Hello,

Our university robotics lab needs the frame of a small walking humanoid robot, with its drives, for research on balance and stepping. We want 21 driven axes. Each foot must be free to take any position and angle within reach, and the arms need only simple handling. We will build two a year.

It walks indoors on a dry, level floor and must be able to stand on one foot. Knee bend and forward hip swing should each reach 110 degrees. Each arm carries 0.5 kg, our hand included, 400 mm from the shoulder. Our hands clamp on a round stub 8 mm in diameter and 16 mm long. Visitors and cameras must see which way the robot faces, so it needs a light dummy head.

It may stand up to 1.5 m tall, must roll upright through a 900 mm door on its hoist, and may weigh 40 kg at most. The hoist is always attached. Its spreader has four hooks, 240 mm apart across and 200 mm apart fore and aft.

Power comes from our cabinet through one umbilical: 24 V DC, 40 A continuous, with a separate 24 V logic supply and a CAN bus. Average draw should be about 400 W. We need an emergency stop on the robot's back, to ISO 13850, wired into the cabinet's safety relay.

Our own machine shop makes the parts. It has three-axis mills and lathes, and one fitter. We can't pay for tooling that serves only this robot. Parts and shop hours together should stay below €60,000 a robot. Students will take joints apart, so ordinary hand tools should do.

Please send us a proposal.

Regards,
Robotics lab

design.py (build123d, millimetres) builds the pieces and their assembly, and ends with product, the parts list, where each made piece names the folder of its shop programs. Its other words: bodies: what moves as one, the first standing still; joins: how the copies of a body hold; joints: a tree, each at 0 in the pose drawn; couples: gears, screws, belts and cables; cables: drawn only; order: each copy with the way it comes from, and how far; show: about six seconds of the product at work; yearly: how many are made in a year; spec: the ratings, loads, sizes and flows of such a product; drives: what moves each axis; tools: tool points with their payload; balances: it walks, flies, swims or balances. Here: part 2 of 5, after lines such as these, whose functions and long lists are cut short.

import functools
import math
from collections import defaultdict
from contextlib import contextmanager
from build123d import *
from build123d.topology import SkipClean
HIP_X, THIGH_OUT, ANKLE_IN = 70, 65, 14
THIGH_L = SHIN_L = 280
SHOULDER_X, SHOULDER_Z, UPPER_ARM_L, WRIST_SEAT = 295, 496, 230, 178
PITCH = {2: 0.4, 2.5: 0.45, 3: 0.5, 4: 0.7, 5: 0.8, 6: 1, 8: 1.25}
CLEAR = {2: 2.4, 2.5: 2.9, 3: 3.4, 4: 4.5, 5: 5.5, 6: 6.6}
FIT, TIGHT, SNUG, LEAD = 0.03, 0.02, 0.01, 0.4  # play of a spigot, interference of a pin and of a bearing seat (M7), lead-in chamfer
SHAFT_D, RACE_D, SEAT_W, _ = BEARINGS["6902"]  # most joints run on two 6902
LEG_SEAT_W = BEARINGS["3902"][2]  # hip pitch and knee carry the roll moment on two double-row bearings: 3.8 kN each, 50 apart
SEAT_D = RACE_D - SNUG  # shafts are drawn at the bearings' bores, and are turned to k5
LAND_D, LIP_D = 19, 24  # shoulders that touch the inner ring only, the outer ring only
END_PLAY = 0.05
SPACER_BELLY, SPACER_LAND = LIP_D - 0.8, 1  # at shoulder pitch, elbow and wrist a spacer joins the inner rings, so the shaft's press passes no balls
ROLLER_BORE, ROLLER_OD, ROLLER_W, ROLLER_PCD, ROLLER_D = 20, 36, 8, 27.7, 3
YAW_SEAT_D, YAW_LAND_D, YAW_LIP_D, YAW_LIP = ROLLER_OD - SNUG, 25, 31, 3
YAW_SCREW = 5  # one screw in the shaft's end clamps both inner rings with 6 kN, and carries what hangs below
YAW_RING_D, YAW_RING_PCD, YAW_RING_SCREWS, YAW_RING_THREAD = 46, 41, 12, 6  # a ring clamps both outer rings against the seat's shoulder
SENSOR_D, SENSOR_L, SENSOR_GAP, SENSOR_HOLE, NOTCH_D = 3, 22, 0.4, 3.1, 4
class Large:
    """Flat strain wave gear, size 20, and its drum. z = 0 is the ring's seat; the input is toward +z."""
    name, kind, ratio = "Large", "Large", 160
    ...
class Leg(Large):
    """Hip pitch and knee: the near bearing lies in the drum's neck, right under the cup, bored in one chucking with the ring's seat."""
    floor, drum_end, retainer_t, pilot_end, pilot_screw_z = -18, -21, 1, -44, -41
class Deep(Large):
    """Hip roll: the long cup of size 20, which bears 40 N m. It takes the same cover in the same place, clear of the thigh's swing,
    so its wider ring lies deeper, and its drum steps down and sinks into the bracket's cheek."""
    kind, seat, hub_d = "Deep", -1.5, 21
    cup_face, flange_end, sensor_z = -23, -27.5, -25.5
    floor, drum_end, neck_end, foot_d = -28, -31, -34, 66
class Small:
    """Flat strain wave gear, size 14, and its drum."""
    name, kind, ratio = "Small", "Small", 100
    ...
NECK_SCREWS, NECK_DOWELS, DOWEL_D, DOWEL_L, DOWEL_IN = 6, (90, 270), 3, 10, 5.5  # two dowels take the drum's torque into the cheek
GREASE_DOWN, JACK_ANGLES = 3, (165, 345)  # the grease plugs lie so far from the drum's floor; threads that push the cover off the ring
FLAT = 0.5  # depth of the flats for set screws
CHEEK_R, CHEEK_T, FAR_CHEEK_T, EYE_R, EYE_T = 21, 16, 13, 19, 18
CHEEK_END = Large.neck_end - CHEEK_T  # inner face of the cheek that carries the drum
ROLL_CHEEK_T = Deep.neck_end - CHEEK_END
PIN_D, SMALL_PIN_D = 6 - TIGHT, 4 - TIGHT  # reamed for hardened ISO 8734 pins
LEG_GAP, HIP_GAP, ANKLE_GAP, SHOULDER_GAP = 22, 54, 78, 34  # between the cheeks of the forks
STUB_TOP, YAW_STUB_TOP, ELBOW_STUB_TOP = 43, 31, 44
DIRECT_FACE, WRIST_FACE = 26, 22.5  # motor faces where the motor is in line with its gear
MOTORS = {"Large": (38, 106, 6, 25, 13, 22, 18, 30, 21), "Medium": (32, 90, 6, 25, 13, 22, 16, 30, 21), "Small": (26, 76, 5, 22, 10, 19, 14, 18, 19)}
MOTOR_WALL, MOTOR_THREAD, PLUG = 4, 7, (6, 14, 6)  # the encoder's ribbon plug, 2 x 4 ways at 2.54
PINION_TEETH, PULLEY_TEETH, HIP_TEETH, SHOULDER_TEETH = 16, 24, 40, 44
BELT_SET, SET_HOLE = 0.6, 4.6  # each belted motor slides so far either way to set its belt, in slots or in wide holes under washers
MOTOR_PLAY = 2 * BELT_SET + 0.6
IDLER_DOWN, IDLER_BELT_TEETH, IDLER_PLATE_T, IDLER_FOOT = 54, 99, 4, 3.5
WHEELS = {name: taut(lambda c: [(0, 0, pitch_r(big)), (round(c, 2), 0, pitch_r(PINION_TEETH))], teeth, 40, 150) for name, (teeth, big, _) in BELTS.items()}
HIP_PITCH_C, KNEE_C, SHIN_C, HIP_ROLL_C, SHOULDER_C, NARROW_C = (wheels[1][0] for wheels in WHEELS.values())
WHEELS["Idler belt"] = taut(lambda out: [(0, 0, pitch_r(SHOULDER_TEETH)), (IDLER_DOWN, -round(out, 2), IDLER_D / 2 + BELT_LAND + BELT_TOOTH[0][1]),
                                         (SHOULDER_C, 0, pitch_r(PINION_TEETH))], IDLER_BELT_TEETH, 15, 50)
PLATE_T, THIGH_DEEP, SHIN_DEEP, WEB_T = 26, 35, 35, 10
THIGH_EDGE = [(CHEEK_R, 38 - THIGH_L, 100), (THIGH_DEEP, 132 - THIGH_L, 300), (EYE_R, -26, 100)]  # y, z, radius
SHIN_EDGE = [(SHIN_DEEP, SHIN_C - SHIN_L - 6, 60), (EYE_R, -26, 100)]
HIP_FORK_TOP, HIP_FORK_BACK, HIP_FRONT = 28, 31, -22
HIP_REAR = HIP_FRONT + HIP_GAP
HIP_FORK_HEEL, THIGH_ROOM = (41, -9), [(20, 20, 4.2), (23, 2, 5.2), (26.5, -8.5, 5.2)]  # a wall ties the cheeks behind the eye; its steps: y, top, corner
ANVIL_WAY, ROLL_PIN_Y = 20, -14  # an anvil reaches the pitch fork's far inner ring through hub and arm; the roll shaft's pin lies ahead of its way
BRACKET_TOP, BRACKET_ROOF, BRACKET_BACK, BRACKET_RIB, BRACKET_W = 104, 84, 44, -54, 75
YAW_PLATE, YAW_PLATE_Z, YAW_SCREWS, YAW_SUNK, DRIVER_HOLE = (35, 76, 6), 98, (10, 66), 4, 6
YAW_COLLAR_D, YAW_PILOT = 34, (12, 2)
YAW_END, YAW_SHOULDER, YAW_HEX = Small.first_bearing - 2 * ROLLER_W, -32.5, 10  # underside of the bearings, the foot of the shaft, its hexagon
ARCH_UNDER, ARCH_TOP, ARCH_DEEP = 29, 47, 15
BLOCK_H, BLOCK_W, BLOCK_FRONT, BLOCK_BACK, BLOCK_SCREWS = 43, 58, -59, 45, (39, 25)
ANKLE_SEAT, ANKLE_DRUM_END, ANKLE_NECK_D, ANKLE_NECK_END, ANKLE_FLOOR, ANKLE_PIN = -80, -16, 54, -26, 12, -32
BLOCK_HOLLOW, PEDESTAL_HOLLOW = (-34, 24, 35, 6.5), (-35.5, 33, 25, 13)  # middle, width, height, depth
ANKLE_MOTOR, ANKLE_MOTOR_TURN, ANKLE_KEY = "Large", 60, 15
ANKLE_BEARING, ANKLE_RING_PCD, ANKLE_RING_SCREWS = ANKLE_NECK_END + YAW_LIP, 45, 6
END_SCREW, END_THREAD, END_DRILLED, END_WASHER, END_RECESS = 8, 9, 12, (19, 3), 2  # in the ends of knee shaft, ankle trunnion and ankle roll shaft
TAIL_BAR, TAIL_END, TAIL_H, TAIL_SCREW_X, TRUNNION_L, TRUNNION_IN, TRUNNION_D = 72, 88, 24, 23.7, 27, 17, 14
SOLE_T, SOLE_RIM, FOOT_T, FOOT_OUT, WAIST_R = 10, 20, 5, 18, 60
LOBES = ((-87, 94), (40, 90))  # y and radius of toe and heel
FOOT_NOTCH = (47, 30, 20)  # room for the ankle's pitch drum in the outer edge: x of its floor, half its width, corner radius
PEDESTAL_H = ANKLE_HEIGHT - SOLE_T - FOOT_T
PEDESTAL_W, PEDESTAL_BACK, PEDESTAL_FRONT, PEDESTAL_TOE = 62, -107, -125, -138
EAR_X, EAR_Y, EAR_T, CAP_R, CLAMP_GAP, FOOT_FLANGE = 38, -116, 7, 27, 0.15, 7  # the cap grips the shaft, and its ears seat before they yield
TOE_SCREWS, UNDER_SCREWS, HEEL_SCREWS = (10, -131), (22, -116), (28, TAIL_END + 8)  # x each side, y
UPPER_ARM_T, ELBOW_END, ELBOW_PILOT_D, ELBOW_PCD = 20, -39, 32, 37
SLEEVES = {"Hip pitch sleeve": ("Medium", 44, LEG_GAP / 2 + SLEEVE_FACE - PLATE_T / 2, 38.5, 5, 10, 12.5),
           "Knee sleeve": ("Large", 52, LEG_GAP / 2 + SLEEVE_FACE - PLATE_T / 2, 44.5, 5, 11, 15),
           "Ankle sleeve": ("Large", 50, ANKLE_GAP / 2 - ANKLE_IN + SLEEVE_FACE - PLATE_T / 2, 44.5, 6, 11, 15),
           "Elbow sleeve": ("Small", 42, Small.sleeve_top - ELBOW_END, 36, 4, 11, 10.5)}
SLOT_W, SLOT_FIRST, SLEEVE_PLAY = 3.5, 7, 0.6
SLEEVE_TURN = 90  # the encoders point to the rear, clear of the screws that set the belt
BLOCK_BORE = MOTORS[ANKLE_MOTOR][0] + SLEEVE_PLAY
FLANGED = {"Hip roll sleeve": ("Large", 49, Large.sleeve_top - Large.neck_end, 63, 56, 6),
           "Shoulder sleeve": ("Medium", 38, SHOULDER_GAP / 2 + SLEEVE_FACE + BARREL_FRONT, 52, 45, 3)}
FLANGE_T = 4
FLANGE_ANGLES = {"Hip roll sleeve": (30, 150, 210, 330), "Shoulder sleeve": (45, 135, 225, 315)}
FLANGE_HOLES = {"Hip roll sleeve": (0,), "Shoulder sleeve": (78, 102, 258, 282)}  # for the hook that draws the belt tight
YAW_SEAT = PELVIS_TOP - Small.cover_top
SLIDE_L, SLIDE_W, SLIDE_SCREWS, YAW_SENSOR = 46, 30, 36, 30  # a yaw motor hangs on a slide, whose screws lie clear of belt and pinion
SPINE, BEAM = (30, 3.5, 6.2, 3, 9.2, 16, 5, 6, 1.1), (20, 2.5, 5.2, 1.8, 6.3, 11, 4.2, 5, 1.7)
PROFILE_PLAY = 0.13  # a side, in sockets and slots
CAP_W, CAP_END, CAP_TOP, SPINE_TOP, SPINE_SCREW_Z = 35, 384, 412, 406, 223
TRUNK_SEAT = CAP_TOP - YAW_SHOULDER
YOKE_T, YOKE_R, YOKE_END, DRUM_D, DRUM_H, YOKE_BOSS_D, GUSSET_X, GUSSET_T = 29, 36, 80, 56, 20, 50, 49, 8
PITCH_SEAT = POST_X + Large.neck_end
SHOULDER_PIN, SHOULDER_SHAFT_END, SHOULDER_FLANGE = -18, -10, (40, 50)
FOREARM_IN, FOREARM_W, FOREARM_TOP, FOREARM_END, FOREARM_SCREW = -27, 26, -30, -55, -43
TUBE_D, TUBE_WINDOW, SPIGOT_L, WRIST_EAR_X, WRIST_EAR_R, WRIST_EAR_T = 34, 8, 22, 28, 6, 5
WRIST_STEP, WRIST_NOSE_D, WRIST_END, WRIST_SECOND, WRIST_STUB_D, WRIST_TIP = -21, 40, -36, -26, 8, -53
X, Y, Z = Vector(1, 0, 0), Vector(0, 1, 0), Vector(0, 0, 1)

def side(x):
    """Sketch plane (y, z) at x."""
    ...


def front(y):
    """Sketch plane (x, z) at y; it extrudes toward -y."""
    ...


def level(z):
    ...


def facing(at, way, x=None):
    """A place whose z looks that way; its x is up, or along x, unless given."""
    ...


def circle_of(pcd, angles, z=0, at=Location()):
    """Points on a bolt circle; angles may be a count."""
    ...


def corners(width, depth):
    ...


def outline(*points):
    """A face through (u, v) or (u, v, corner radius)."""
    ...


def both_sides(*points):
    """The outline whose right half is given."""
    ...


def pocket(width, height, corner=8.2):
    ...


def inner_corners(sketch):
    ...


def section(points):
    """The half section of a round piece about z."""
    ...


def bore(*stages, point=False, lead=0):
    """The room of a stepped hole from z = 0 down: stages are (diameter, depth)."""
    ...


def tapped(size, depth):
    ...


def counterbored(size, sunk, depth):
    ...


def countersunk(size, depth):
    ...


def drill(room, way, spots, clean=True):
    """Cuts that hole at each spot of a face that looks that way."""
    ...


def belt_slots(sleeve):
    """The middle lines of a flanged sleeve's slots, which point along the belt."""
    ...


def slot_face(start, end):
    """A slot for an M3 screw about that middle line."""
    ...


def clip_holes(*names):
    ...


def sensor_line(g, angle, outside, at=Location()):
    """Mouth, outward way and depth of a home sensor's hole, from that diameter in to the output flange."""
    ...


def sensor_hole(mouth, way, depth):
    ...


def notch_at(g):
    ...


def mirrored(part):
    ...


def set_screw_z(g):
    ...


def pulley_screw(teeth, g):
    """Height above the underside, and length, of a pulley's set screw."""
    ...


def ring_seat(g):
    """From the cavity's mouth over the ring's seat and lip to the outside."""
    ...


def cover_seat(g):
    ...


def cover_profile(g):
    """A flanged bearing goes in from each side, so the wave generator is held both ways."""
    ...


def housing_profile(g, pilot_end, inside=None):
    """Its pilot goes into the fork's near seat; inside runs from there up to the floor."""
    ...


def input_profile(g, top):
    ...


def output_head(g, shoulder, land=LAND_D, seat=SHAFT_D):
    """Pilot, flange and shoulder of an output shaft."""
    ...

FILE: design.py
def small_housing(end, second, outside):
    """A drum with both bearings of the output; second is where the outer one begins."""
    return [*ring_seat(Small), *outside, (SEAT_D, end, LEAD), (SEAT_D, second), (LIP_D, second), (LIP_D, Small.first_bearing - SEAT_W),
            (SEAT_D, Small.first_bearing - SEAT_W), (SEAT_D, Small.floor, LEAD), (Small.cavity_d, Small.floor)]


def spacer_profile(low, high):
    """As long as the drum's land between the outer rings, or 0.02 less at most. Its belly holds it in line until the shaft is in."""
    return [(SHAFT_D + 0.1, low, 0.3), (LAND_D, low, 0.2), (LAND_D, low + SPACER_LAND), (SPACER_BELLY, low + SPACER_LAND, LEAD),
            (SPACER_BELLY, high - SPACER_LAND, LEAD), (LAND_D, high - SPACER_LAND), (LAND_D, high, 0.2), (SHAFT_D + 0.1, high, 0.3)]


def sleeve_profile(motor, outside):
    d, pilot, top = MOTORS[motor][0] + SLEEVE_PLAY, MOTORS[motor][4], outside[-1][1]
    return [(d, 0, LEAD), *outside, (pilot, top), (pilot, top - MOTOR_WALL), (d, top - MOTOR_WALL)]


PILOT_END = CHEEK_END + SEAT_W
LEG_BEARING, SPACER_GUIDE = Leg.floor - LEG_SEAT_W, LAND_D + 0.8  # the pilot's bore holds the spacer in line until the shaft is in
ELBOW_SECOND = ELBOW_END - 2 + SEAT_W
ELBOW_SEAT = UPPER_ARM_T / 2 - ELBOW_END
FOREARM_PIN = (FOREARM_IN - UPPER_ARM_T / 2 - 1) / 2
TUBE_TOP = WRIST_SEAT + FOREARM_END
SHOULDER_AXIS = PITCH_SEAT - SHOULDER_X  # the roll axis in the pitch gear's coordinates
SHOULDER_BEARING = Large.floor - SEAT_W  # an arm hangs on one bearing in the drum and one in the post, 29 apart: 1.1 kN each at 32 N m
ANKLE_SHAFT_IN, ANKLE_PIN_IN = 19, 6.5  # how far the pitch shaft and its pin lie in the ankle block
ANKLE_SHAFT_END = PEDESTAL_FRONT + END_RECESS + 0.2 - ANKLE_SEAT
# Output shafts: gear, shoulder, end, cross pin and its diameter
OUTPUTS = {"Leg output shaft": (Leg, Leg.floor, CHEEK_END - LEG_GAP - LEG_SEAT_W, CHEEK_END - LEG_GAP / 2, PIN_D),
           "Hip roll shaft": (Deep, PILOT_END, CHEEK_END - HIP_GAP - SEAT_W, CHEEK_END + HIP_FRONT - ROLL_PIN_Y, PIN_D),
           "Ankle pitch shaft": (Large, PILOT_END, CHEEK_END - ANKLE_SHAFT_IN, CHEEK_END - ANKLE_PIN_IN, PIN_D),
           "Ankle roll shaft": (Large, ANKLE_BEARING + ROLLER_W, ANKLE_SHAFT_END, ANKLE_PIN, PIN_D),
           "Shoulder pitch shaft": (Large, Large.floor, SHOULDER_AXIS - SHOULDER_SHAFT_END, SHOULDER_AXIS - SHOULDER_PIN, PIN_D),
           "Shoulder roll shaft": (Large, PILOT_END, CHEEK_END - SHOULDER_GAP - SEAT_W, CHEEK_END - SHOULDER_GAP / 2, PIN_D),
           "Elbow shaft": (Small, Small.first_bearing, FOREARM_IN - ELBOW_SEAT, FOREARM_PIN - ELBOW_SEAT, SMALL_PIN_D)}
INPUTS = {"Large input shaft": (Large, STUB_TOP), "Yaw input shaft": (Small, YAW_STUB_TOP), "Elbow input shaft": (Small, ELBOW_STUB_TOP)}
YAW_SHAFT = [(YAW_LAND_D, YAW_SHOULDER), (YAW_LAND_D, YAW_END), (ROLLER_BORE, YAW_END), (ROLLER_BORE, Small.first_bearing - 0.2, 0.3), (YAW_HEX + 2, Small.first_bearing - 0.2),
             (YAW_HEX + 2, Small.cup_face - 0.2), (Small.cup_bore - FIT, Small.cup_face - 0.2), (Small.cup_bore - FIT, Small.cup_face + Small.boss_t - 0.2, 0.3), (0, Small.cup_face + Small.boss_t - 0.2)]
HIP_YAW_END, TRUNK_END = YAW_PLATE_Z - YAW_SEAT, YAW_SHOULDER - CAP_TOP + CAP_END
YAW_FOOT_TOP, YAW_FOOT_D = HIP_YAW_END + YAW_PLATE[2], math.ceil(math.hypot(*YAW_PLATE[:2]))
WRIST_FLANGE_D = 2 * (WRIST_EAR_X + WRIST_EAR_R) + 1
TRUNNION_STEP, TRUNNION_LEAD = TRUNNION_IN - END_PLAY, 0.15
# Where each drum has its home sensor
SENSORS = {"Gear housing": (Large, Large.notch + 180), "Leg gear housing": (Leg, Leg.notch - 90), "Shoulder gear housing": (Large, Large.notch), "Ankle gear housing": (Large, Large.notch),
           "Hip roll gear housing": (Deep, Deep.notch + 180), "Elbow gear housing": (Small, Small.notch), "Wrist gear housing": (Small, Small.notch)}

PROFILES = {
    "Gear housing": housing_profile(Large, PILOT_END),
    "Hip roll gear housing": housing_profile(Deep, PILOT_END),
    "Leg gear housing": housing_profile(Leg, Leg.pilot_end, [(SPACER_GUIDE, Leg.pilot_end, 1), (SPACER_GUIDE, LEG_BEARING - 8), (LIP_D, LEG_BEARING - 8), (LIP_D, LEG_BEARING), (SEAT_D, LEG_BEARING), (SEAT_D, Leg.floor, 0.3)]),
    "Leg spacer": [(SHAFT_D + 0.1, CHEEK_END, 0.3), (LAND_D, CHEEK_END, 0.2), (LAND_D, LEG_BEARING, 0.2), (SHAFT_D + 0.1, LEG_BEARING, 0.3)],
    "Shoulder gear housing": housing_profile(Large, CHEEK_END, [(LIP_D, CHEEK_END), (LIP_D, SHOULDER_BEARING), (SEAT_D, SHOULDER_BEARING), (SEAT_D, Large.floor, 0.3)]),
    "Shoulder spacer": spacer_profile(CHEEK_END, SHOULDER_BEARING),
    "Elbow spacer": spacer_profile(ELBOW_SECOND, Small.first_bearing - SEAT_W),
    "Wrist spacer": spacer_profile(WRIST_SECOND, Small.first_bearing - SEAT_W),
    "Large gear cover": cover_profile(Large),
    "Small gear cover": cover_profile(Small),
    "Shoulder gear cover": [*cover_seat(Large), (Large.drum_d, DIRECT_FACE, 0.5), (MOTORS["Medium"][4], DIRECT_FACE, 0.3), (MOTORS["Medium"][4], DIRECT_FACE - 5), (Large.cavity_d, DIRECT_FACE - 5)],
    "Ankle gear cover": [*cover_seat(Large), (Large.drum_d, ANKLE_FLOOR), (ANKLE_NECK_D, BLOCK_FRONT - ANKLE_SEAT), (BLOCK_BORE - FIT, BLOCK_FRONT - ANKLE_SEAT),
                         (BLOCK_BORE - FIT, DIRECT_FACE, LEAD), (MOTORS[ANKLE_MOTOR][4], DIRECT_FACE, 0.3), (MOTORS[ANKLE_MOTOR][4], ANKLE_FLOOR), (Large.cavity_d, ANKLE_FLOOR)],
    "Ankle gear housing": [*ring_seat(Large), (Large.drum_d, ANKLE_DRUM_END, 0.5), (ANKLE_NECK_D, ANKLE_DRUM_END), (ANKLE_NECK_D, ANKLE_BEARING + CLAMP_GAP, 0.3), (YAW_SEAT_D, ANKLE_BEARING + CLAMP_GAP, LEAD),
                           (YAW_SEAT_D, ANKLE_BEARING + ROLLER_W), (YAW_LIP_D, ANKLE_BEARING + ROLLER_W), (YAW_LIP_D, Large.flange_end - 0.5), (Large.cavity_d, Large.flange_end - 0.5)],
    "Ankle bearing ring": [(YAW_LIP_D, ANKLE_NECK_END), (ANKLE_NECK_D, ANKLE_NECK_END, 0.5), (ANKLE_NECK_D, ANKLE_BEARING), (YAW_LIP_D, ANKLE_BEARING)],
    "End washer": [(END_SCREW + 0.4, 0), (END_WASHER[0], 0), (*END_WASHER, 0.3), (END_SCREW + 0.4, END_WASHER[1])],
    "Elbow gear housing": small_housing(ELBOW_END - 2, ELBOW_SECOND, [(Small.drum_d, -5), (Small.od, -6), (Small.od, ELBOW_END, 1), (ELBOW_PILOT_D - FIT, ELBOW_END), (ELBOW_PILOT_D - FIT, ELBOW_END - 2, 0.3)]),
    "Wrist gear housing": small_housing(WRIST_END, WRIST_SECOND, [(Small.drum_d, WRIST_STEP, 1), (WRIST_NOSE_D, WRIST_STEP), (WRIST_NOSE_D, WRIST_END, 1)]),
    "Wrist gear cover": [*cover_seat(Small), (Small.drum_d, WRIST_FACE - 6), (WRIST_FLANGE_D, WRIST_FACE - 6), (WRIST_FLANGE_D, WRIST_FACE), (MOTORS["Small"][4], WRIST_FACE, 0.3),
                         (MOTORS["Small"][4], WRIST_FACE - 5), (Small.cavity_d - 6, WRIST_FACE - 5), (Small.cavity_d - 6, Small.hub_top), (Small.cavity_d, Small.hub_top)],
    **{name: [*output_head(g, shoulder), (SHAFT_D, end, 0.6), (0, end)] for name, (g, shoulder, end, *_) in OUTPUTS.items() if name != "Ankle roll shaft"},
    "Ankle roll shaft": [*output_head(*OUTPUTS["Ankle roll shaft"][:2], YAW_LAND_D, ROLLER_BORE), (ROLLER_BORE, ANKLE_NECK_END + 0.2, LEAD), (SHAFT_D, ANKLE_NECK_END + 0.2),
                         (SHAFT_D, ANKLE_SHAFT_END, 0.6), (0, ANKLE_SHAFT_END)],
    **{name: input_profile(*sizes) for name, sizes in INPUTS.items()},
    "Wrist shaft": [*output_head(Small, Small.first_bearing), (SHAFT_D, WRIST_END - 1, LEAD), (WRIST_STUB_D, WRIST_END - 1), (WRIST_STUB_D, WRIST_TIP, 0.6), (0, WRIST_TIP)],
    "Wrist collar": [(SHAFT_D - 0.04, 0, 0.3), (LAND_D, 0), (LAND_D, 4, 0.3), (SHAFT_D - 0.04, 4)],
    "Yaw hub": [(YAW_HEX, Small.first_bearing), (Small.boss_d, Small.first_bearing, 0.2), (Small.boss_d, Small.cup_face, 0.2), (YAW_HEX, Small.cup_face)],
    "Ankle spacer": [(ROLLER_BORE + 0.1, 0), (YAW_LAND_D, 0, 0.2), (YAW_LAND_D, YAW_LIP, 0.2), (ROLLER_BORE + 0.1, YAW_LIP)],
    "Yaw bearing ring": [(YAW_LIP_D, YAW_END - YAW_LIP), (YAW_RING_D, YAW_END - YAW_LIP, 0.2), (YAW_RING_D, YAW_END), (YAW_LIP_D, YAW_END)],
    "Hip yaw shaft": [(0, HIP_YAW_END - YAW_PILOT[1]), (YAW_PILOT[0] - FIT, HIP_YAW_END - YAW_PILOT[1], LEAD), (YAW_PILOT[0] - FIT, HIP_YAW_END), (YAW_FOOT_D, HIP_YAW_END), (YAW_FOOT_D, YAW_FOOT_TOP),
                      (YAW_COLLAR_D, YAW_FOOT_TOP), (YAW_COLLAR_D, YAW_SHOULDER), *YAW_SHAFT],
    "Trunk shaft": [(0, TRUNK_END), (50, TRUNK_END), (50, YAW_SHOULDER), *YAW_SHAFT],
    # The trunnion's pressed end passes freely through its bearing, and its shoulder stops it
    "Trunnion": [(0, 0), (TRUNNION_D + 0.04, 0, 0.6), (TRUNNION_D + 0.04, TRUNNION_STEP), (SHAFT_D, TRUNNION_STEP, 0.15), (SHAFT_D, TRUNNION_L, 0.6), (0, TRUNNION_L)],
    **{name: sleeve_profile(motor, [(d, 0, 0.3), (d, length, 0.8)]) for name, (motor, d, length, *_) in SLEEVES.items()},
    **{name: sleeve_profile(motor, [(flange, 0, 0.3), (flange, FLANGE_T, 0.3), (d, FLANGE_T), (d, length, 0.8)]) for name, (motor, d, length, flange, *_) in FLANGED.items()},
    "Forearm tube": [(MOTORS["Small"][0] + SLEEVE_PLAY, WRIST_FACE, LEAD), (WRIST_FLANGE_D, WRIST_FACE), (WRIST_FLANGE_D, WRIST_FACE + WRIST_EAR_T), (TUBE_D, WRIST_FACE + WRIST_EAR_T), (TUBE_D, TUBE_TOP, 1),
                     (SHAFT_D - FIT, TUBE_TOP), (SHAFT_D - FIT, TUBE_TOP + SPIGOT_L, 0.6), (0, TUBE_TOP + SPIGOT_L), (0, TUBE_TOP - 3.5), (MOTORS["Small"][0] + SLEEVE_PLAY, TUBE_TOP - 3.5)],
    "Idler spacer": [(3.1, 0), (5, 0), (5, IDLER_FOOT), (3.1, IDLER_FOOT)],
}


def drum_sensor(name):
    g, angle = SENSORS[name]
    return sensor_line(g, angle, g.drum_d)


def grease_ports(g):
    """Mouth and outward way of each. Grease goes in at the neck, over the dowels; the deep drum's neck is too short, so it takes it through its wall."""
    d, z = (g.foot_d, g.floor + GREASE_DOWN) if g is Deep else (g.neck_d, g.drum_end - GREASE_DOWN)
    return [(spot + Z * z, spot.normalized()) for spot in circle_of(d, NECK_DOWELS)]


def grease_depth(g):
    return (g.foot_d - g.cavity_d) / 2 + 1 if g is Deep else (g.neck_d - g.neck_pcd) / 2


def make_gear_housing(name):
    g = SENSORS[name][0]
    with BuildPart() as housing:
        revolve(section(PROFILES[name]), Axis.Z)
        drill(tapped(3, 10), Z, circle_of(g.pcd, g.screws, g.seat))
        drill(countersunk(4, g.floor - g.neck_end) if g is Deep else bore((4.3, g.floor - g.neck_end)), Z, circle_of(g.neck_pcd, NECK_SCREWS, g.floor))
        drill(bore((DOWEL_D + TIGHT, g.floor - g.neck_end)), Z, circle_of(g.neck_pcd, NECK_DOWELS, g.floor))
        for spot, way in grease_ports(g):
            drill(bore((3, grease_depth(g))), way, [spot])
        sensor_hole(*drum_sensor(name))
    return housing.part


def make_bearing_retainer():
    """The neck's screws hold it over the outer ring; the grease passes through the holes between them."""
    with BuildPart() as retainer:
        with BuildSketch():
            Circle(Leg.neck_d / 2 + 1)
            Circle(LIP_D / 2, mode=Mode.SUBTRACT)
            with PolarLocations(Leg.neck_pcd / 2, 2 * NECK_SCREWS):
                Circle(CLEAR[4] / 2, mode=Mode.SUBTRACT)
        extrude(amount=Leg.retainer_t)
    return retainer.part


def make_gear_cover(g):
    with BuildPart() as cover:
        revolve(section(PROFILES[f"{g.name} gear cover"]), Axis.Z)
        drill(bore((CLEAR[3], g.cover_top - g.width)), Z, circle_of(g.pcd, g.screws, g.cover_top))
        if g is Large:
            drill(bore((3, g.cover_top - g.width)), Z, circle_of(g.pcd, JACK_ANGLES, g.cover_top))
    return cover.part


KEY_THREAD = 6
KEY_HOLES = (45, 135, 225, 315)  # a key reaches the wave generator's set screw through them; set screws plug them


def key_holes(g, angles):
    for spot in circle_of(g.drum_d, angles):
        drill(bore((3, KEY_THREAD), (3 - PITCH[3], g.drum_d / 2 - 12)), spot.normalized(), [spot + Z * set_screw_z(g)])


def make_shoulder_gear_cover():
    with BuildPart() as cover:
        revolve(section(PROFILES["Shoulder gear cover"]), Axis.Z)
        drill(bore((CLEAR[3], DIRECT_FACE - Large.width)), Z, circle_of(Large.pcd, Large.screws, DIRECT_FACE))
        drill(bore((CLEAR[3], 5)), Z, circle_of(MOTORS["Medium"][5], 3, DIRECT_FACE))
        key_holes(Large, KEY_HOLES)
    return cover.part


def make_ankle_gear_cover():
    with BuildPart() as cover:  # the cone lets the shin lean 45 degrees forward
        revolve(section(PROFILES["Ankle gear cover"]), Axis.Z)
        drill(tapped(3, 6), -Z, circle_of(Large.pcd, Large.screws, Large.width))
        drill(bore((CLEAR[3], DIRECT_FACE - ANKLE_FLOOR)), -Z, circle_of(MOTORS[ANKLE_MOTOR][5], 3, ANKLE_FLOOR, Rot(0, 0, ANKLE_MOTOR_TURN)))
        drill(bore((CLEAR[4], BLOCK_FRONT - ANKLE_SEAT - ANKLE_FLOOR)), -Z, [(z, x, ANKLE_FLOOR) for x, z in corners(*BLOCK_SCREWS)])
        key_holes(Large, [ANKLE_KEY])
    return cover.part


def make_ankle_gear_housing():
    with BuildPart() as housing:
        revolve(section(PROFILES["Ankle gear housing"]), Axis.Z)
        drill(counterbored(3, 2, -ANKLE_DRUM_END), -Z, circle_of(Large.pcd, Large.screws, ANKLE_DRUM_END))
        drill(bore((3, Large.flange_end - ANKLE_BEARING)), -Z, circle_of(ANKLE_RING_PCD, ANKLE_RING_SCREWS, ANKLE_BEARING))
        sensor_hole(*drum_sensor("Ankle gear housing"))
    return housing.part


def make_ankle_bearing_ring():
    """It clamps the split outer ring, which stands just proud of the housing."""
    with BuildPart() as ring:
        revolve(section(PROFILES["Ankle bearing ring"]), Axis.Z)
        drill(countersunk(3, YAW_LIP), -Z, circle_of(ANKLE_RING_PCD, ANKLE_RING_SCREWS, ANKLE_NECK_END))
    return ring.part


def make_yaw_bearing_ring():
    """It clamps the pair's outer rings, which stand just proud of their boss."""
    with BuildPart() as ring:
        revolve(section(PROFILES["Yaw bearing ring"]), Axis.Z)
        drill(countersunk(2, YAW_LIP), -Z, circle_of(YAW_RING_PCD, YAW_RING_SCREWS, YAW_END - YAW_LIP))
    return ring.part


def end_thread():
    """For the screw in a shaft's end, or a puller."""
    return bore((END_SCREW, END_THREAD), (round(END_SCREW - PITCH[END_SCREW], 1), END_DRILLED), point=True)


def make_trunnion():
    with BuildPart() as trunnion:
        revolve(section(PROFILES["Trunnion"]), Axis.Z)
        drill(end_thread(), Z, [(0, 0, TRUNNION_L)])
    return trunnion.part

def make_elbow_gear_housing():
    with BuildPart() as housing:
        revolve(section(PROFILES["Elbow gear housing"]), Axis.Z)
        drill(tapped(3, 5.5), Z, circle_of(Small.pcd, Small.screws))
        drill(tapped(3, 7), -Z, circle_of(ELBOW_PCD, 4, ELBOW_END))
        sensor_hole(*drum_sensor("Elbow gear housing"))
    return housing.part


def make_wrist_gear_housing():
    with BuildPart() as housing:
        revolve(section(PROFILES["Wrist gear housing"]), Axis.Z)
        drill(tapped(3, 6.5), Z, circle_of(Small.pcd, Small.screws))
        sensor_hole(*drum_sensor("Wrist gear housing"))
    return housing.part


def wrist_ears():
    """The two-eared flange between forearm tube and wrist gear; the ears lie along y."""
    big = Small.drum_d / 2
    lean = math.acos((big - WRIST_EAR_R) / WRIST_EAR_X)
    with BuildSketch() as ears:
        Circle(big)
        for s in (1, -1):
            add(both_sides((big * math.sin(lean), s * big * math.cos(lean)), (WRIST_EAR_R * math.sin(lean), s * (WRIST_EAR_X + WRIST_EAR_R * math.cos(lean)))))
            with Locations((0, s * WRIST_EAR_X)):
                Circle(WRIST_EAR_R)
    return ears.sketch


WRIST_MOTOR_TURN, WRIST_KEY = 90, 30


def make_wrist_gear_cover():
    with BuildPart() as cover:
        revolve(section(PROFILES["Wrist gear cover"]), Axis.Z)
        with BuildSketch(level(WRIST_FACE)):
            Circle(WRIST_FLANGE_D)
            add(wrist_ears(), mode=Mode.SUBTRACT)
        extrude(amount=-6, mode=Mode.SUBTRACT)
        drill(counterbored(3, 3.2, WRIST_FACE - Small.width), Z, circle_of(Small.pcd, Small.screws, WRIST_FACE))
        drill(bore((CLEAR[3], 5)), Z, circle_of(MOTORS["Small"][5], 3, WRIST_FACE, Rot(0, 0, WRIST_MOTOR_TURN)))
        drill(bore((4, 6)), Z, [(0, s * WRIST_EAR_X, WRIST_FACE) for s in (1, -1)])
        key_holes(Small, [WRIST_KEY])
    return cover.part


def make_output_shaft(name):
    g, shoulder, end, pin_z, pin_d = OUTPUTS.get(name, (Small, 0, 0, 0, 0))
    with BuildPart() as shaft:
        revolve(section(PROFILES[name]), Axis.Z)
        drill(bore((g.cup_screw, g.cup_face - g.flange_end + 1)), Z, circle_of(g.cup_pcd, g.cup_screws, g.cup_face))
        drill(bore((NOTCH_D, g.cup_face - g.flange_end)), Z, [notch_at(g)])
        if pin_d:
            across = Y if g is Small else X
            drill(bore((pin_d, SHAFT_D + 2)), across, [across * (SHAFT_D / 2 + 1) + Z * pin_z])
        if name == "Ankle roll shaft":  # the tap's holes run on through its wide shoulder
            drill(bore((round(g.cup_screw - PITCH[g.cup_screw], 1), g.cup_face - shoulder)), Z, circle_of(g.cup_pcd, g.cup_screws, g.cup_face))
        if name in ("Ankle roll shaft", "Leg output shaft"):
            drill(end_thread(), -Z, [(0, 0, end)])
    return shaft.part


def make_input_shaft(name):
    g, top = INPUTS[name]
    with BuildPart() as shaft:
        revolve(section(PROFILES[name]), Axis.Z)
        with Locations(*[(g.stub_d - FLAT, 0, z) for z in (set_screw_z(g) - 0.3, g.flange_z + pulley_screw(PULLEY_TEETH, g)[0])]):
            Box(g.stub_d, g.stub_d, 4.2, mode=Mode.SUBTRACT)
    return shaft.part


def make_clamp_washer(g):
    with BuildPart() as washer:
        with BuildSketch():
            Circle(g.boss_d / 2)
            Circle((g.cup_bore if g is Large else CLEAR[YAW_SCREW]) / 2, mode=Mode.SUBTRACT)
            with PolarLocations(g.cup_pcd / 2, g.cup_screws):
                Circle(CLEAR[g.cup_screw] / 2, mode=Mode.SUBTRACT)
        extrude(amount=g.washer_t)
    return washer.part


def make_yaw_hub():
    with BuildPart() as hub:
        revolve(section(PROFILES["Yaw hub"]), Axis.Z)
        with BuildSketch():
            RegularPolygon(YAW_HEX / 2, 6, major_radius=False)
        extrude(amount=Small.first_bearing, mode=Mode.SUBTRACT)
        drill(bore((3, Small.cup_face - Small.first_bearing)), Z, circle_of(Small.cup_pcd, Small.cup_screws, Small.cup_face))
        drill(bore((NOTCH_D, Small.cup_face - Small.first_bearing)), Z, [notch_at(Small)])
    return hub.part


def yaw_shaft(name, width, depth, end):
    """A black shaft on its rectangular foot: hexagon for the hub, thread for the end screw."""
    with BuildPart() as shaft:
        revolve(section(PROFILES[name]), Axis.Z)
        with BuildSketch():
            RectangleRounded(width, depth, 2)
        extrude(amount=end, mode=Mode.INTERSECT)
        with BuildSketch():
            Circle(ROLLER_BORE)
            RegularPolygon((YAW_HEX + TIGHT) / 2, 6, major_radius=False, rotation=90, mode=Mode.SUBTRACT)
        extrude(amount=Small.first_bearing - 0.2, mode=Mode.SUBTRACT)
        drill(tapped(YAW_SCREW, 12), Z, [(0, 0, YAW_SHAFT[-1][1])])
    return shaft.part


def make_hip_yaw_shaft():
    with BuildPart() as shaft:
        add(yaw_shaft("Hip yaw shaft", YAW_PLATE[0] - 0.1, YAW_PLATE[1], HIP_YAW_END - YAW_PILOT[1]))
        drill(counterbored(4, YAW_SUNK, YAW_PLATE[2]), Z, [(x, y, YAW_FOOT_TOP) for x, y in corners(*YAW_SCREWS)])
    return shaft.part


def socket_of(profile):
    """The pocket for the end of a slotted profile."""
    return outline(*[(u * (profile[0] / 2 + PROFILE_PLAY), v * (profile[0] / 2 + PROFILE_PLAY), profile[1] - 0.3) for u, v in ((1, 1), (-1, 1), (-1, -1), (1, -1))])


CAP_SCREW_Z, CAP_WAYS = CAP_END + 11, (X, -X, Y, -Y)  # slot nuts at the sides, a bolt through the spine from the front


def make_trunk_shaft():
    with BuildPart() as shaft:
        add(yaw_shaft("Trunk shaft", CAP_W, CAP_W, TRUNK_END))
        extrude(level(TRUNK_END) * socket_of(SPINE), amount=SPINE_TOP - CAP_END, mode=Mode.SUBTRACT)
        for way in CAP_WAYS:
            drill(bore((CLEAR[5], 4)), way, [way * (CAP_W / 2) + Z * (CAP_SCREW_Z - TRUNK_SEAT)])
    return shaft.part


def make_slotted_sleeve(name):
    motor, d, length, pcd, slots, pitch, floor = SLEEVES[name]
    heights, (mouth, foot, *rest) = [SLOT_FIRST + k * pitch for k in range(slots)], PROFILES[name]
    with SkipClean(), BuildPart() as sleeve:  # one band of wall between each two slots
        revolve(section([mouth, foot, *[(d, z) for z in heights], *rest, *[(mouth[0], z) for z in reversed(heights)]]), Axis.Z, clean=False)
        for s in (1, -1):
            extrude([front(s * floor) * Pos(0, z) * both_sides((d, -SLOT_W / 2), (d, SLOT_W / 2)) for z in heights], amount=d, dir=Y * s, clean=False, mode=Mode.SUBTRACT)
        drill(countersunk(3, MOTOR_WALL), Z, circle_of(MOTORS[motor][5], 3, length, Rot(0, 0, SLEEVE_TURN)), clean=False)
        drill(tapped(3, 7.5), -Z, circle_of(pcd, 2), clean=False)
    return sleeve.part


def make_flanged_sleeve(name):
    motor, _, length, _, pcd, screws = FLANGED[name]
    with BuildPart() as sleeve:
        revolve(section(PROFILES[name]), Axis.Z)
        drill(countersunk(3, MOTOR_WALL), Z, circle_of(MOTORS[motor][5], screws, length))
        extrude([slot_face(*line) for line in belt_slots(name)], amount=FLANGE_T, dir=Z, mode=Mode.SUBTRACT)
        drill(bore((CLEAR[3], FLANGE_T)), -Z, circle_of(pcd, FLANGE_HOLES[name]))
    return sleeve.part


def make_motor_slide():
    """Carries a yaw motor; x lies along the belt."""
    *_, pilot, pcd = MOTORS["Small"][:6]
    with BuildPart() as slide:
        with BuildSketch():
            SlotOverall(SLIDE_L, SLIDE_W)
        extrude(amount=MOTOR_WALL)
        drill(bore((pilot, MOTOR_WALL)), -Z, [(0, 0, 0)])
        drill(bore((SET_HOLE, MOTOR_WALL)), -Z, circle_of(SLIDE_SCREWS, 2))
        drill(countersunk(3, MOTOR_WALL), Z, circle_of(pcd, 3, MOTOR_WALL))
    return slide.part


def make_forearm_tube():
    """In the wrist gear's coordinates, with +y outboard: the side is cut away, right to the top, for the encoder and its leads."""
    *_, wide, reach = MOTORS["Small"]
    with BuildPart() as tube:
        revolve(section(PROFILES["Forearm tube"]), Axis.Z)
        with BuildSketch(level(WRIST_FACE)):
            Circle(WRIST_FLANGE_D)
            add(wrist_ears(), mode=Mode.SUBTRACT)
            add(both_sides((wide / 2 + 0.5, 0), (wide / 2 + 0.5, reach + 0.6, 3.2)))
        extrude(amount=WRIST_EAR_T, mode=Mode.SUBTRACT)
        with BuildSketch(level(WRIST_FACE + WRIST_EAR_T)):
            add(both_sides((TUBE_D, TUBE_WINDOW), (TUBE_D, TUBE_D)))
        extrude(amount=TUBE_TOP - WRIST_FACE - WRIST_EAR_T, mode=Mode.SUBTRACT)
        drill(bore((CLEAR[4], WRIST_EAR_T)), -Z, [(0, s * WRIST_EAR_X, WRIST_FACE) for s in (1, -1)])
        drill(bore((4, SHAFT_D + 2)), X, [(SHAFT_D / 2 + 1, 0, WRIST_SEAT + FOREARM_SCREW)])
    return tube.part


IDLER_AT, IDLER_SCREWS = WHEELS["Idler belt"][1][:2], (0, 330, 300)


def make_idler_arm():
    """In the gear's coordinates; three of the cover's screws hold it."""
    with BuildPart() as arm:
        with BuildSketch() as plan:
            with BuildLine() as arc:
                CenterArc((0, 0), Large.pcd / 2, IDLER_SCREWS[-1], 360 - IDLER_SCREWS[-1])
            SlotArc(arc.wire(), 9)
            root = circle_of(Large.pcd, IDLER_SCREWS[1:2])[0]
            SlotCenterPoint(((root.X + IDLER_AT[0]) / 2, (root.Y + IDLER_AT[1]) / 2), IDLER_AT, 8)
            fillet(inner_corners(plan.sketch_local), 3)
        extrude(amount=IDLER_PLATE_T)
        drill(bore((CLEAR[3], IDLER_PLATE_T)), -Z, circle_of(Large.pcd, IDLER_SCREWS))
        drill(bore((3, IDLER_PLATE_T)), -Z, [IDLER_AT])
    return arm.part


# Links. Each stands upright about its upper joint, drawn for the left side.

def fork_bores(at, way, gap, beyond, width=SEAT_W, cheek=CHEEK_T):
    """Both bearing seats of a fork, bored in line from the drum's side, each with its lead-in; threads and dowel holes for the drum."""
    drill(bore((SEAT_D, cheek + gap + width), (LIP_D, cheek + gap + width + beyond), lead=LEAD), way, [at])
    drill(tapped(4, 8) if cheek == CHEEK_T else bore((4, cheek)), way, circle_of(Large.neck_pcd, NECK_SCREWS, 0, facing(at, way)))
    drill(bore((DOWEL_D - TIGHT, DOWEL_IN), (DOWEL_D - 0.2, DOWEL_IN + 2), point=True), way, circle_of(Large.neck_pcd, NECK_DOWELS, 0, facing(at, way)))
    if gap:
        drill(bore((SEAT_D, width), lead=LEAD), way, [Vector(at) - way * (cheek + gap)])


def pilot_screw_hole(x, z):
    """In the front of a leg fork's near cheek, whose face is at x: a set screw takes up the play of the drum's pilot."""
    drill(bore((3, CHEEK_R - SEAT_D / 2 + 2)), -Y, [(x + Leg.pilot_screw_z - Leg.neck_end, -CHEEK_R - 1, z)])


def sleeve_slot(sleeve, z):
    """The middle line of the slot across a leg motor's hole, as (y, z)."""
    half = SLEEVES[sleeve][3] / 2 + BELT_SET
    return (0, z - half), (0, z + half)


def motor_way(sleeve, z):
    """The motor passes through the plate's web; two screws from the inner side hold its sleeve, and slide in a slot."""
    drill(bore((MOTORS[SLEEVES[sleeve][0]][0] + MOTOR_PLAY, PLATE_T)), X, [(PLATE_T / 2, 0, z)])
    extrude(side(0) * slot_face(*sleeve_slot(sleeve, z)), amount=PLATE_T, dir=X, mode=Mode.SUBTRACT)


def leg_eye():
    """Lands that bear on the inner rings, the shaft's bore and the cross pin's."""
    add(bore((LAND_D, LEG_GAP - 2 * END_PLAY)).moved(facing((LEG_GAP / 2 - END_PLAY, 0, 0), X)))
    drill(bore((SHAFT_D, LEG_GAP), lead=LEAD), X, [(LEG_GAP / 2 - END_PLAY, 0, 0)])
    drill(bore((PIN_D, 2 * CHEEK_R + 2)), -Y, [(0, -CHEEK_R - 1, 0)])


def plate_hollows(channel, window):
    """The inner face is hollowed to a web between two rims, and the web has a window."""
    extrude(side(PLATE_T / 2 - WEB_T) * both_sides(*channel), amount=PLATE_T, dir=-X, mode=Mode.SUBTRACT)
    extrude(side(0) * both_sides(*window), amount=PLATE_T, dir=X, mode=Mode.SUBTRACT)


@functools.cache
def make_left_thigh():
    knee, half, eye, near, far = -THIGH_L, PLATE_T / 2, EYE_T / 2, LEG_GAP / 2 + CHEEK_T, -LEG_GAP / 2 - FAR_CHEEK_T
    with BuildPart() as thigh:
        with BuildSketch(side(0)):
            add(both_sides((CHEEK_R, knee - CHEEK_R, CHEEK_R), *THIGH_EDGE, (EYE_R, EYE_R, EYE_R)))
        extrude(amount=near, both=True)
        with BuildSketch(front(0)):
            add(outline((eye, 30), (eye, -35, 7), (half, -40, 4), (half, knee + 58, 70), (near, knee + 26, 12), (near, knee - 30),
                        (far, knee - 30), (far, knee + 26, 12), (-half, knee + 58, 70), (-half, -40, 4), (-eye, -35, 7), (-eye, 30)))
        extrude(amount=THIGH_DEEP, both=True, mode=Mode.INTERSECT)
        for root, start in ((EYE_R + 4, -THIGH_DEEP), (50, -4)):  # the fork; deeper behind, where the shin folds in
            extrude(front(start) * both_sides((LEG_GAP / 2, knee - 30), (LEG_GAP / 2, knee + root, 4.5)), amount=2 * THIGH_DEEP, dir=Y, mode=Mode.SUBTRACT)
        leg_eye()
        plate_hollows([(19.5, knee + 60, 8.5), (THIGH_DEEP - 4.5, knee + 132, 250), (17, -46, 8.5)], [(15, -77, 8.5), (12, -52, 8.5)])
        motor_way("Hip pitch sleeve", -HIP_PITCH_C)
        motor_way("Knee sleeve", knee + KNEE_C)
        fork_bores((near, 0, knee), X, LEG_GAP, FAR_CHEEK_T - LEG_SEAT_W, LEG_SEAT_W)
        pilot_screw_hole(near, knee)
        clip_holes("upper thigh", "lower thigh")
    return thigh.part


def make_right_thigh():
    return mirrored(make_left_thigh())


@functools.cache
def make_left_shin():
    ankle, half, eye = -SHIN_L, PLATE_T / 2, EYE_T / 2
    inner, outer = -ANKLE_IN - ANKLE_GAP / 2, -ANKLE_IN + ANKLE_GAP / 2
    near, far, top = outer + CHEEK_T, inner - FAR_CHEEK_T, ankle + ARCH_TOP
    with BuildPart() as shin:
        with BuildSketch(side(0)):
            add(both_sides((CHEEK_R, ankle - CHEEK_R, CHEEK_R), (CHEEK_R, ankle + 6, CHEEK_R), (ARCH_DEEP, ankle + ARCH_UNDER - 4, 20), (ARCH_DEEP, ankle + 58, 30),
                           *SHIN_EDGE, (EYE_R, EYE_R, EYE_R)))
        extrude(amount=-far, both=True)
        with BuildSketch(front(0)):
            add(outline((eye, 30), (eye, -27, 7), (half, -32, 4), (half, top, 8.5), (near, top, 19), (near, ankle - 30), (outer, ankle - 30), (outer, ankle + ARCH_UNDER, 8.5),
                        (inner, ankle + ARCH_UNDER, 8.5), (inner, ankle - 30), (far, ankle - 30), (far, top, 19), (-half, top, 8.5), (-half, -32, 4), (-eye, -27, 7), (-eye, 30)))
        extrude(amount=SHIN_DEEP, both=True, mode=Mode.INTERSECT)
        for s in (1, -1):  # thinner where it folds into the thigh
            extrude(side(s * eye) * outline((-30, 0), (-6, -26), (30, -58), (30, 0)), amount=half, dir=X * s, mode=Mode.SUBTRACT)
        bevel = Plane((-ANKLE_IN, 0, ankle), x_dir=X, z_dir=(0, -1, 1))  # the arch clears the ankle block with the toes 45 degrees up
        extrude(bevel * both_sides((ANKLE_GAP / 2, -10), (ANKLE_GAP / 2, BLOCK_H / 2 + 0.5, 8.5)), amount=70, mode=Mode.SUBTRACT)
        leg_eye()
        plate_hollows([(18.5, ankle + 82, 8.5), (SHIN_DEEP - 4.5, ankle + SHIN_C - 6, 55), (19, -64, 8.5)], [(20, -130, 8.5), (13.5, -70, 8.5)])
        motor_way("Ankle sleeve", ankle + SHIN_C)
        fork_bores((near, 0, ankle), X, ANKLE_GAP, FAR_CHEEK_T - SEAT_W)
        clip_holes("shin")
    return shin.part


def make_right_shin():
    return mirrored(make_left_shin())


def make_hip_bracket():
    face, motor = HIP_FRONT - CHEEK_T, HIP_ROLL_C
    _, _, _, flange, pcd, _ = FLANGED["Hip roll sleeve"]
    with BuildPart() as bracket:
        with BuildSketch(front(BRACKET_BACK)):
            add(both_sides((CHEEK_R, -CHEEK_R, CHEEK_R), (CHEEK_R, 18, 20), (BRACKET_W / 2, 45, 6), (BRACKET_W / 2, 62, 6), (26, BRACKET_TOP, 6)))
        extrude(amount=BRACKET_BACK - BRACKET_RIB)
        with BuildSketch(side(0)):
            add(outline((face, -30), (face, 26, 8.5), (BRACKET_RIB, 45, 5), (BRACKET_RIB, 62, 5), (face, 100, 8.5), (face, 110), (BRACKET_BACK, 110), (BRACKET_BACK, -30),
                        (HIP_REAR, -30), (HIP_REAR, BRACKET_ROOF, 8.5), (HIP_FRONT, BRACKET_ROOF, 8.5), (HIP_FRONT, -30)))
        extrude(amount=BRACKET_W, both=True, mode=Mode.INTERSECT)
        with BuildSketch(front(face)):  # between the two ribs
            with Locations((0, motor)):
                Circle(flange / 2 + MOTOR_PLAY / 2)
            add(both_sides((19, -30), (19, 24), (29, 48), (23, 120)))
        extrude(amount=20, mode=Mode.SUBTRACT)
        with BuildSketch(front(HIP_FRONT - ROLL_CHEEK_T)):  # the drum's seat
            Circle(Deep.foot_d / 2 + 1)
        extrude(amount=20, mode=Mode.SUBTRACT)
        with BuildSketch(front(HIP_FRONT)):  # room for motor and encoder
            add(both_sides((20, motor - 20, 8.5), (20, motor + 22.5, 8.5)))
        extrude(amount=HIP_FRONT - BRACKET_BACK, mode=Mode.SUBTRACT)
        with BuildSketch(front(0)):  # channel for the yaw shaft's foot
            add(both_sides((YAW_PLATE[0] / 2, YAW_PLATE_Z), (YAW_PLATE[0] / 2, 110)))
        extrude(amount=60, both=True, mode=Mode.SUBTRACT)
        drill(bore((MOTORS["Large"][0] + MOTOR_PLAY, CHEEK_T)), -Y, [(0, face, motor)])
        drill(tapped(3, 7), -Y, circle_of(pcd, FLANGE_ANGLES["Hip roll sleeve"], 0, facing((0, face, motor), -Y)))
        drill(bore((4, 13)), Z, [(x, y, YAW_PLATE_Z) for x, y in corners(*YAW_SCREWS)])
        drill(bore((YAW_PILOT[0], 13), lead=LEAD), Z, [(0, 0, YAW_PLATE_Z)])
        fork_bores((0, HIP_FRONT - ROLL_CHEEK_T, 0), -Y, HIP_GAP, BRACKET_BACK - HIP_REAR - SEAT_W, cheek=ROLL_CHEEK_T)
        clip_holes("hip")
    return bracket.part


@functools.cache
def make_left_hip_cantilever():
    inner, outer = THIGH_OUT - LEG_GAP / 2, THIGH_OUT + LEG_GAP / 2
    far, near, top = inner - FAR_CHEEK_T, outer + CHEEK_T, HIP_FORK_TOP
    with BuildPart() as arm:
        with BuildSketch(side(far)):
            add(outline((-CHEEK_R, top), (-CHEEK_R, -CHEEK_R, CHEEK_R), (HIP_FORK_HEEL[0], -CHEEK_R, 4), (*HIP_FORK_HEEL, 4), (HIP_FORK_BACK, 0, 8.5), (HIP_FORK_BACK, top)))
        extrude(amount=near - far)
        with BuildSketch(front(0)):
            add(outline((far, -30), (near, -30), (near, top, 4), (far, top, 8)))
        extrude(amount=HIP_FORK_BACK, both=True, mode=Mode.INTERSECT)
        with BuildSketch(side(inner)):  # the thigh swings 125 degrees forward, so the bridge lies behind and above the eye
            add(outline((-30, -30), (6, -30), (6, 40), (-30, 40)))
        extrude(amount=LEG_GAP, mode=Mode.SUBTRACT)
        for y, z, r in THIGH_ROOM:
            extrude(front(y) * Pos(THIGH_OUT, 0) * both_sides((LEG_GAP / 2, -30), (LEG_GAP / 2, z, r)), amount=y, dir=-Y, mode=Mode.SUBTRACT)
        with BuildSketch(front(HIP_FORK_BACK)):
            Circle(EYE_R)
        extrude(amount=HIP_GAP - 2)
        with BuildSketch(front(17)):
            add(outline((0, -12), (far, -12), (far, 14), (0, 14)))
        extrude(amount=34)
        add(bore((LAND_D, HIP_GAP - 2 * END_PLAY)).moved(facing((0, HIP_FRONT + END_PLAY, 0), -Y)))
        for s, z in ((1, 14), (-1, -12)):  # blends between hub and arm
            x = math.sqrt((EYE_R + 6.5) ** 2 - (abs(z) + 6.5) ** 2)
            with BuildSketch(front(17)):
                add(outline((0, 0), (x, 0), (x, z + s * 6.5)))
                with Locations((x, z + s * 6.5)):
                    Circle(6.5, mode=Mode.SUBTRACT)
            extrude(amount=34)
        drill(bore((SHAFT_D, HIP_GAP), lead=LEAD), -Y, [(0, HIP_FRONT + END_PLAY, 0)])
        drill(bore((PIN_D, 2 * CHEEK_R)), Z, [(0, ROLL_PIN_Y, CHEEK_R)])
        fork_bores((near, 0, 0), X, LEG_GAP, 1, LEG_SEAT_W)
        drill(bore((ANVIL_WAY, inner + CHEEK_R)), X, [(inner, 0, 0)])
        pilot_screw_hole(near, 0)
    return arm.part


def make_right_hip_cantilever():
    return mirrored(make_left_hip_cantilever())


def make_ankle_block():
    """Pitch and roll axes cross at its origin; the roll motor passes through it. Turned over, it serves the other leg."""
    half, wide, land = BLOCK_W / 2, ANKLE_GAP / 2 - 1, ANKLE_GAP / 2 - END_PLAY
    with BuildPart() as block:
        with BuildSketch():
            add(both_sides((half, BLOCK_FRONT), (half, BLOCK_BACK)))
        extrude(amount=BLOCK_H / 2, both=True)
        for d, end in ((2 * EYE_R, wide), (LAND_D, land)):
            add(bore((d, 2 * end)).moved(facing((end, 0, 0), X)))
        for s in (1, -1):
            extrude(side(s * half) * Pos(BLOCK_HOLLOW[0], 0) * pocket(*BLOCK_HOLLOW[1:3]), amount=BLOCK_HOLLOW[3], dir=X * -s, mode=Mode.SUBTRACT)
        drill(bore((BLOCK_BORE, BLOCK_BACK - BLOCK_FRONT), lead=LEAD), -Y, [(0, BLOCK_FRONT, 0)])
        drill(bore((SHAFT_D, land), lead=LEAD), X, [(land, 0, 0)])
        drill(bore((TRUNNION_D, land), lead=TRUNNION_LEAD), -X, [(-land, 0, 0)])
        drill(bore((PIN_D, BLOCK_H)), Z, [(ANKLE_GAP / 2 - ANKLE_PIN_IN, 0, BLOCK_H / 2)])
        drill(tapped(4, 8), -Y, [(x, BLOCK_FRONT, z) for x, z in corners(*BLOCK_SCREWS)])
        drill(tapped(4, 10), Y, [(s * TAIL_SCREW_X, BLOCK_BACK, 0) for s in (1, -1)])
    return block.part


def make_ankle_tail():
    """A stirrup round the roll motor's encoder that carries the rear trunnion."""
    half, inside = BLOCK_W / 2, BLOCK_BORE / 2
    with BuildPart() as tail:
        with BuildSketch():
            add(both_sides((inside, TAIL_BAR, 3.2), (inside, BLOCK_BACK), (half, BLOCK_BACK), (half, TAIL_END)))
        extrude(amount=TAIL_H / 2, both=True)
        add(bore((LAND_D, 1 - END_PLAY)).moved(facing((0, TAIL_END + 1 - END_PLAY, 0), Y)))
        drill(bore((TRUNNION_D, TAIL_END + 1 - TAIL_BAR), lead=TRUNNION_LEAD), Y, [(0, TAIL_END + 1 - END_PLAY, 0)])
        drill(counterbored(4, 11, TAIL_END - BLOCK_BACK), Y, [(s * TAIL_SCREW_X, TAIL_END, 0) for s in (1, -1)])
    return tail.part


def shaft_clamp(up):
    """What pedestal and cap share: the land on the bearing's spacer, the parting, the bore and the pin's hole."""
    neck = ANKLE_SEAT + ANKLE_NECK_END
    add(bore((YAW_LAND_D, 2)).moved(facing((0, neck, 0), Y)))
    add(Solid.make_box(200, 200, 100, Plane((-100, -200, -100 + CLAMP_GAP / 2 if up > 0 else -CLAMP_GAP / 2))), mode=Mode.SUBTRACT)
    drill(bore((SHAFT_D, 30)), Y, [(0, neck, 0)])
    drill(bore((6.1, 18.5), point=True), Z * -up, [(0, ANKLE_SEAT + ANKLE_PIN, 0)])


def make_front_pedestal():
    half, ear, base = PEDESTAL_W / 2, EAR_X + 8, -PEDESTAL_H
    with BuildPart() as pedestal:
        with BuildSketch(front(0)):
            add(both_sides((half, base), (half, -EAR_T - 2, 4.5), (ear, -EAR_T - 2), (ear, 0)))
        extrude(amount=-PEDESTAL_TOE)
        with BuildSketch(side(0)):
            add(outline((PEDESTAL_BACK, base), (PEDESTAL_BACK, 0), (PEDESTAL_FRONT, 0), (PEDESTAL_FRONT, -18, 12), (PEDESTAL_TOE, base + 4), (PEDESTAL_TOE, base)))
        extrude(amount=ear, both=True, mode=Mode.INTERSECT)
        shaft_clamp(-1)
        extrude(front(PEDESTAL_FRONT) * both_sides((10, -10, 2.2), (10, 0)), amount=END_RECESS, dir=Y, mode=Mode.SUBTRACT)
        extrude(front(PEDESTAL_BACK) * Pos(0, PEDESTAL_HOLLOW[0]) * pocket(*PEDESTAL_HOLLOW[1:3], 4.2), amount=PEDESTAL_HOLLOW[3], dir=-Y, mode=Mode.SUBTRACT)
        for s in (1, -1):  # grooves for the screws' heads, open to the front
            groove = both_sides((5.5, -12), (5.5, 5.5, 5.5))
            extrude(level(base + FOOT_FLANGE) * Pos(s * TOE_SCREWS[0], TOE_SCREWS[1]) * groove, amount=PEDESTAL_H, dir=Z, mode=Mode.SUBTRACT)
        drill(bore((CLEAR[5], FOOT_FLANGE)), -Z, [(s * TOE_SCREWS[0], TOE_SCREWS[1], base) for s in (1, -1)])
        drill(bore((5, EAR_T + 2)), Z, [(s * EAR_X, EAR_Y, 0) for s in (1, -1)])
        drill(tapped(5, 13), -Z, [(s * UNDER_SCREWS[0], UNDER_SCREWS[1], base) for s in (1, -1)])
    return pedestal.part


def make_pedestal_cap():
    with BuildPart() as cap:
        with BuildSketch(front(PEDESTAL_BACK)) as arch:
            Circle(CAP_R)
            Rectangle(2 * (EAR_X + 8), 2 * EAR_T)
            fillet(inner_corners(arch.sketch_local), 3.2)
        extrude(amount=PEDESTAL_BACK - PEDESTAL_FRONT)
        shaft_clamp(1)
        drill(bore((20, END_RECESS)), -Y, [(0, PEDESTAL_FRONT, 0)])
        drill(bore((CLEAR[5], EAR_T)), Z, [(s * EAR_X, EAR_Y, EAR_T) for s in (1, -1)])
    return cap.part


def make_rear_pedestal():
    base, face, half = -PEDESTAL_H, TAIL_END + 1, HEEL_SCREWS[0] + 7
    with BuildPart() as pedestal:
        with BuildSketch(front(face)):
            add(both_sides((half, base), (half, base + FOOT_FLANGE), (EYE_R, base + FOOT_FLANGE, 3.2), (EYE_R, EYE_R, EYE_R)))
        extrude(amount=-14)
        drill(bore((SEAT_D, SEAT_W), (LIP_D, 14), lead=LEAD), -Y, [(0, face, 0)])
        drill(bore((CLEAR[5], FOOT_FLANGE)), -Z, [(s * HEEL_SCREWS[0], HEEL_SCREWS[1], base) for s in (1, -1)])
    return pedestal.part


def foot_outline(inset=0):
    """Two rounds and a waist, centred under the shin, with a notch under the ankle's pitch drum."""
    floor, half, corner = FOOT_NOTCH[0] - inset, FOOT_NOTCH[1] + inset, FOOT_NOTCH[2] + inset
    (toe, toe_r), (heel, heel_r) = LOBES
    along = ((toe_r + WAIST_R) ** 2 - (heel_r + WAIST_R) ** 2 + (heel - toe) ** 2) / (2 * (heel - toe))
    across = math.sqrt((toe_r + WAIST_R) ** 2 - along ** 2)
    with BuildSketch() as foot:
        add(outline((FOOT_OUT, toe), (FOOT_OUT + across, toe + along), (FOOT_OUT, heel), (FOOT_OUT - across, toe + along)))
        with Locations(*[(FOOT_OUT + s * across, toe + along) for s in (1, -1)]):
            Circle(WAIST_R + inset, mode=Mode.SUBTRACT)
        for y, r in LOBES:
            with Locations((FOOT_OUT, y)):
                Circle(r - inset)
        add(outline((floor, -half, corner), (150, -half), (150, half), (floor, half, corner)), mode=Mode.SUBTRACT)
    return foot.sketch

@functools.cache
def make_left_foot_plate():
    with BuildPart() as plate:
        extrude(foot_outline(), amount=FOOT_T)
        drill(bore((5, FOOT_T)), -Z, [(s * x, y, 0) for x, y in (TOE_SCREWS, HEEL_SCREWS) for s in (1, -1)])
        drill(countersunk(5, FOOT_T), -Z, [(s * UNDER_SCREWS[0], UNDER_SCREWS[1], 0) for s in (1, -1)])
    return plate.part


def make_right_foot_plate():
    return mirrored(make_left_foot_plate())


def make_sole():
    """Water-jet cut from sheet."""
    with BuildPart() as sole:
        with BuildSketch():
            add(foot_outline())
            add(foot_outline(SOLE_RIM), mode=Mode.SUBTRACT)  # it bears on its rim
        extrude(amount=SOLE_T)
    return sole.part


def yaw_sensor(x, seat):
    """Behind the gear, toward the middle of the robot."""
    return sensor_line(Small, 90 + math.copysign(YAW_SENSOR, x), 2 * YOKE_R, Pos(x, 0, seat))
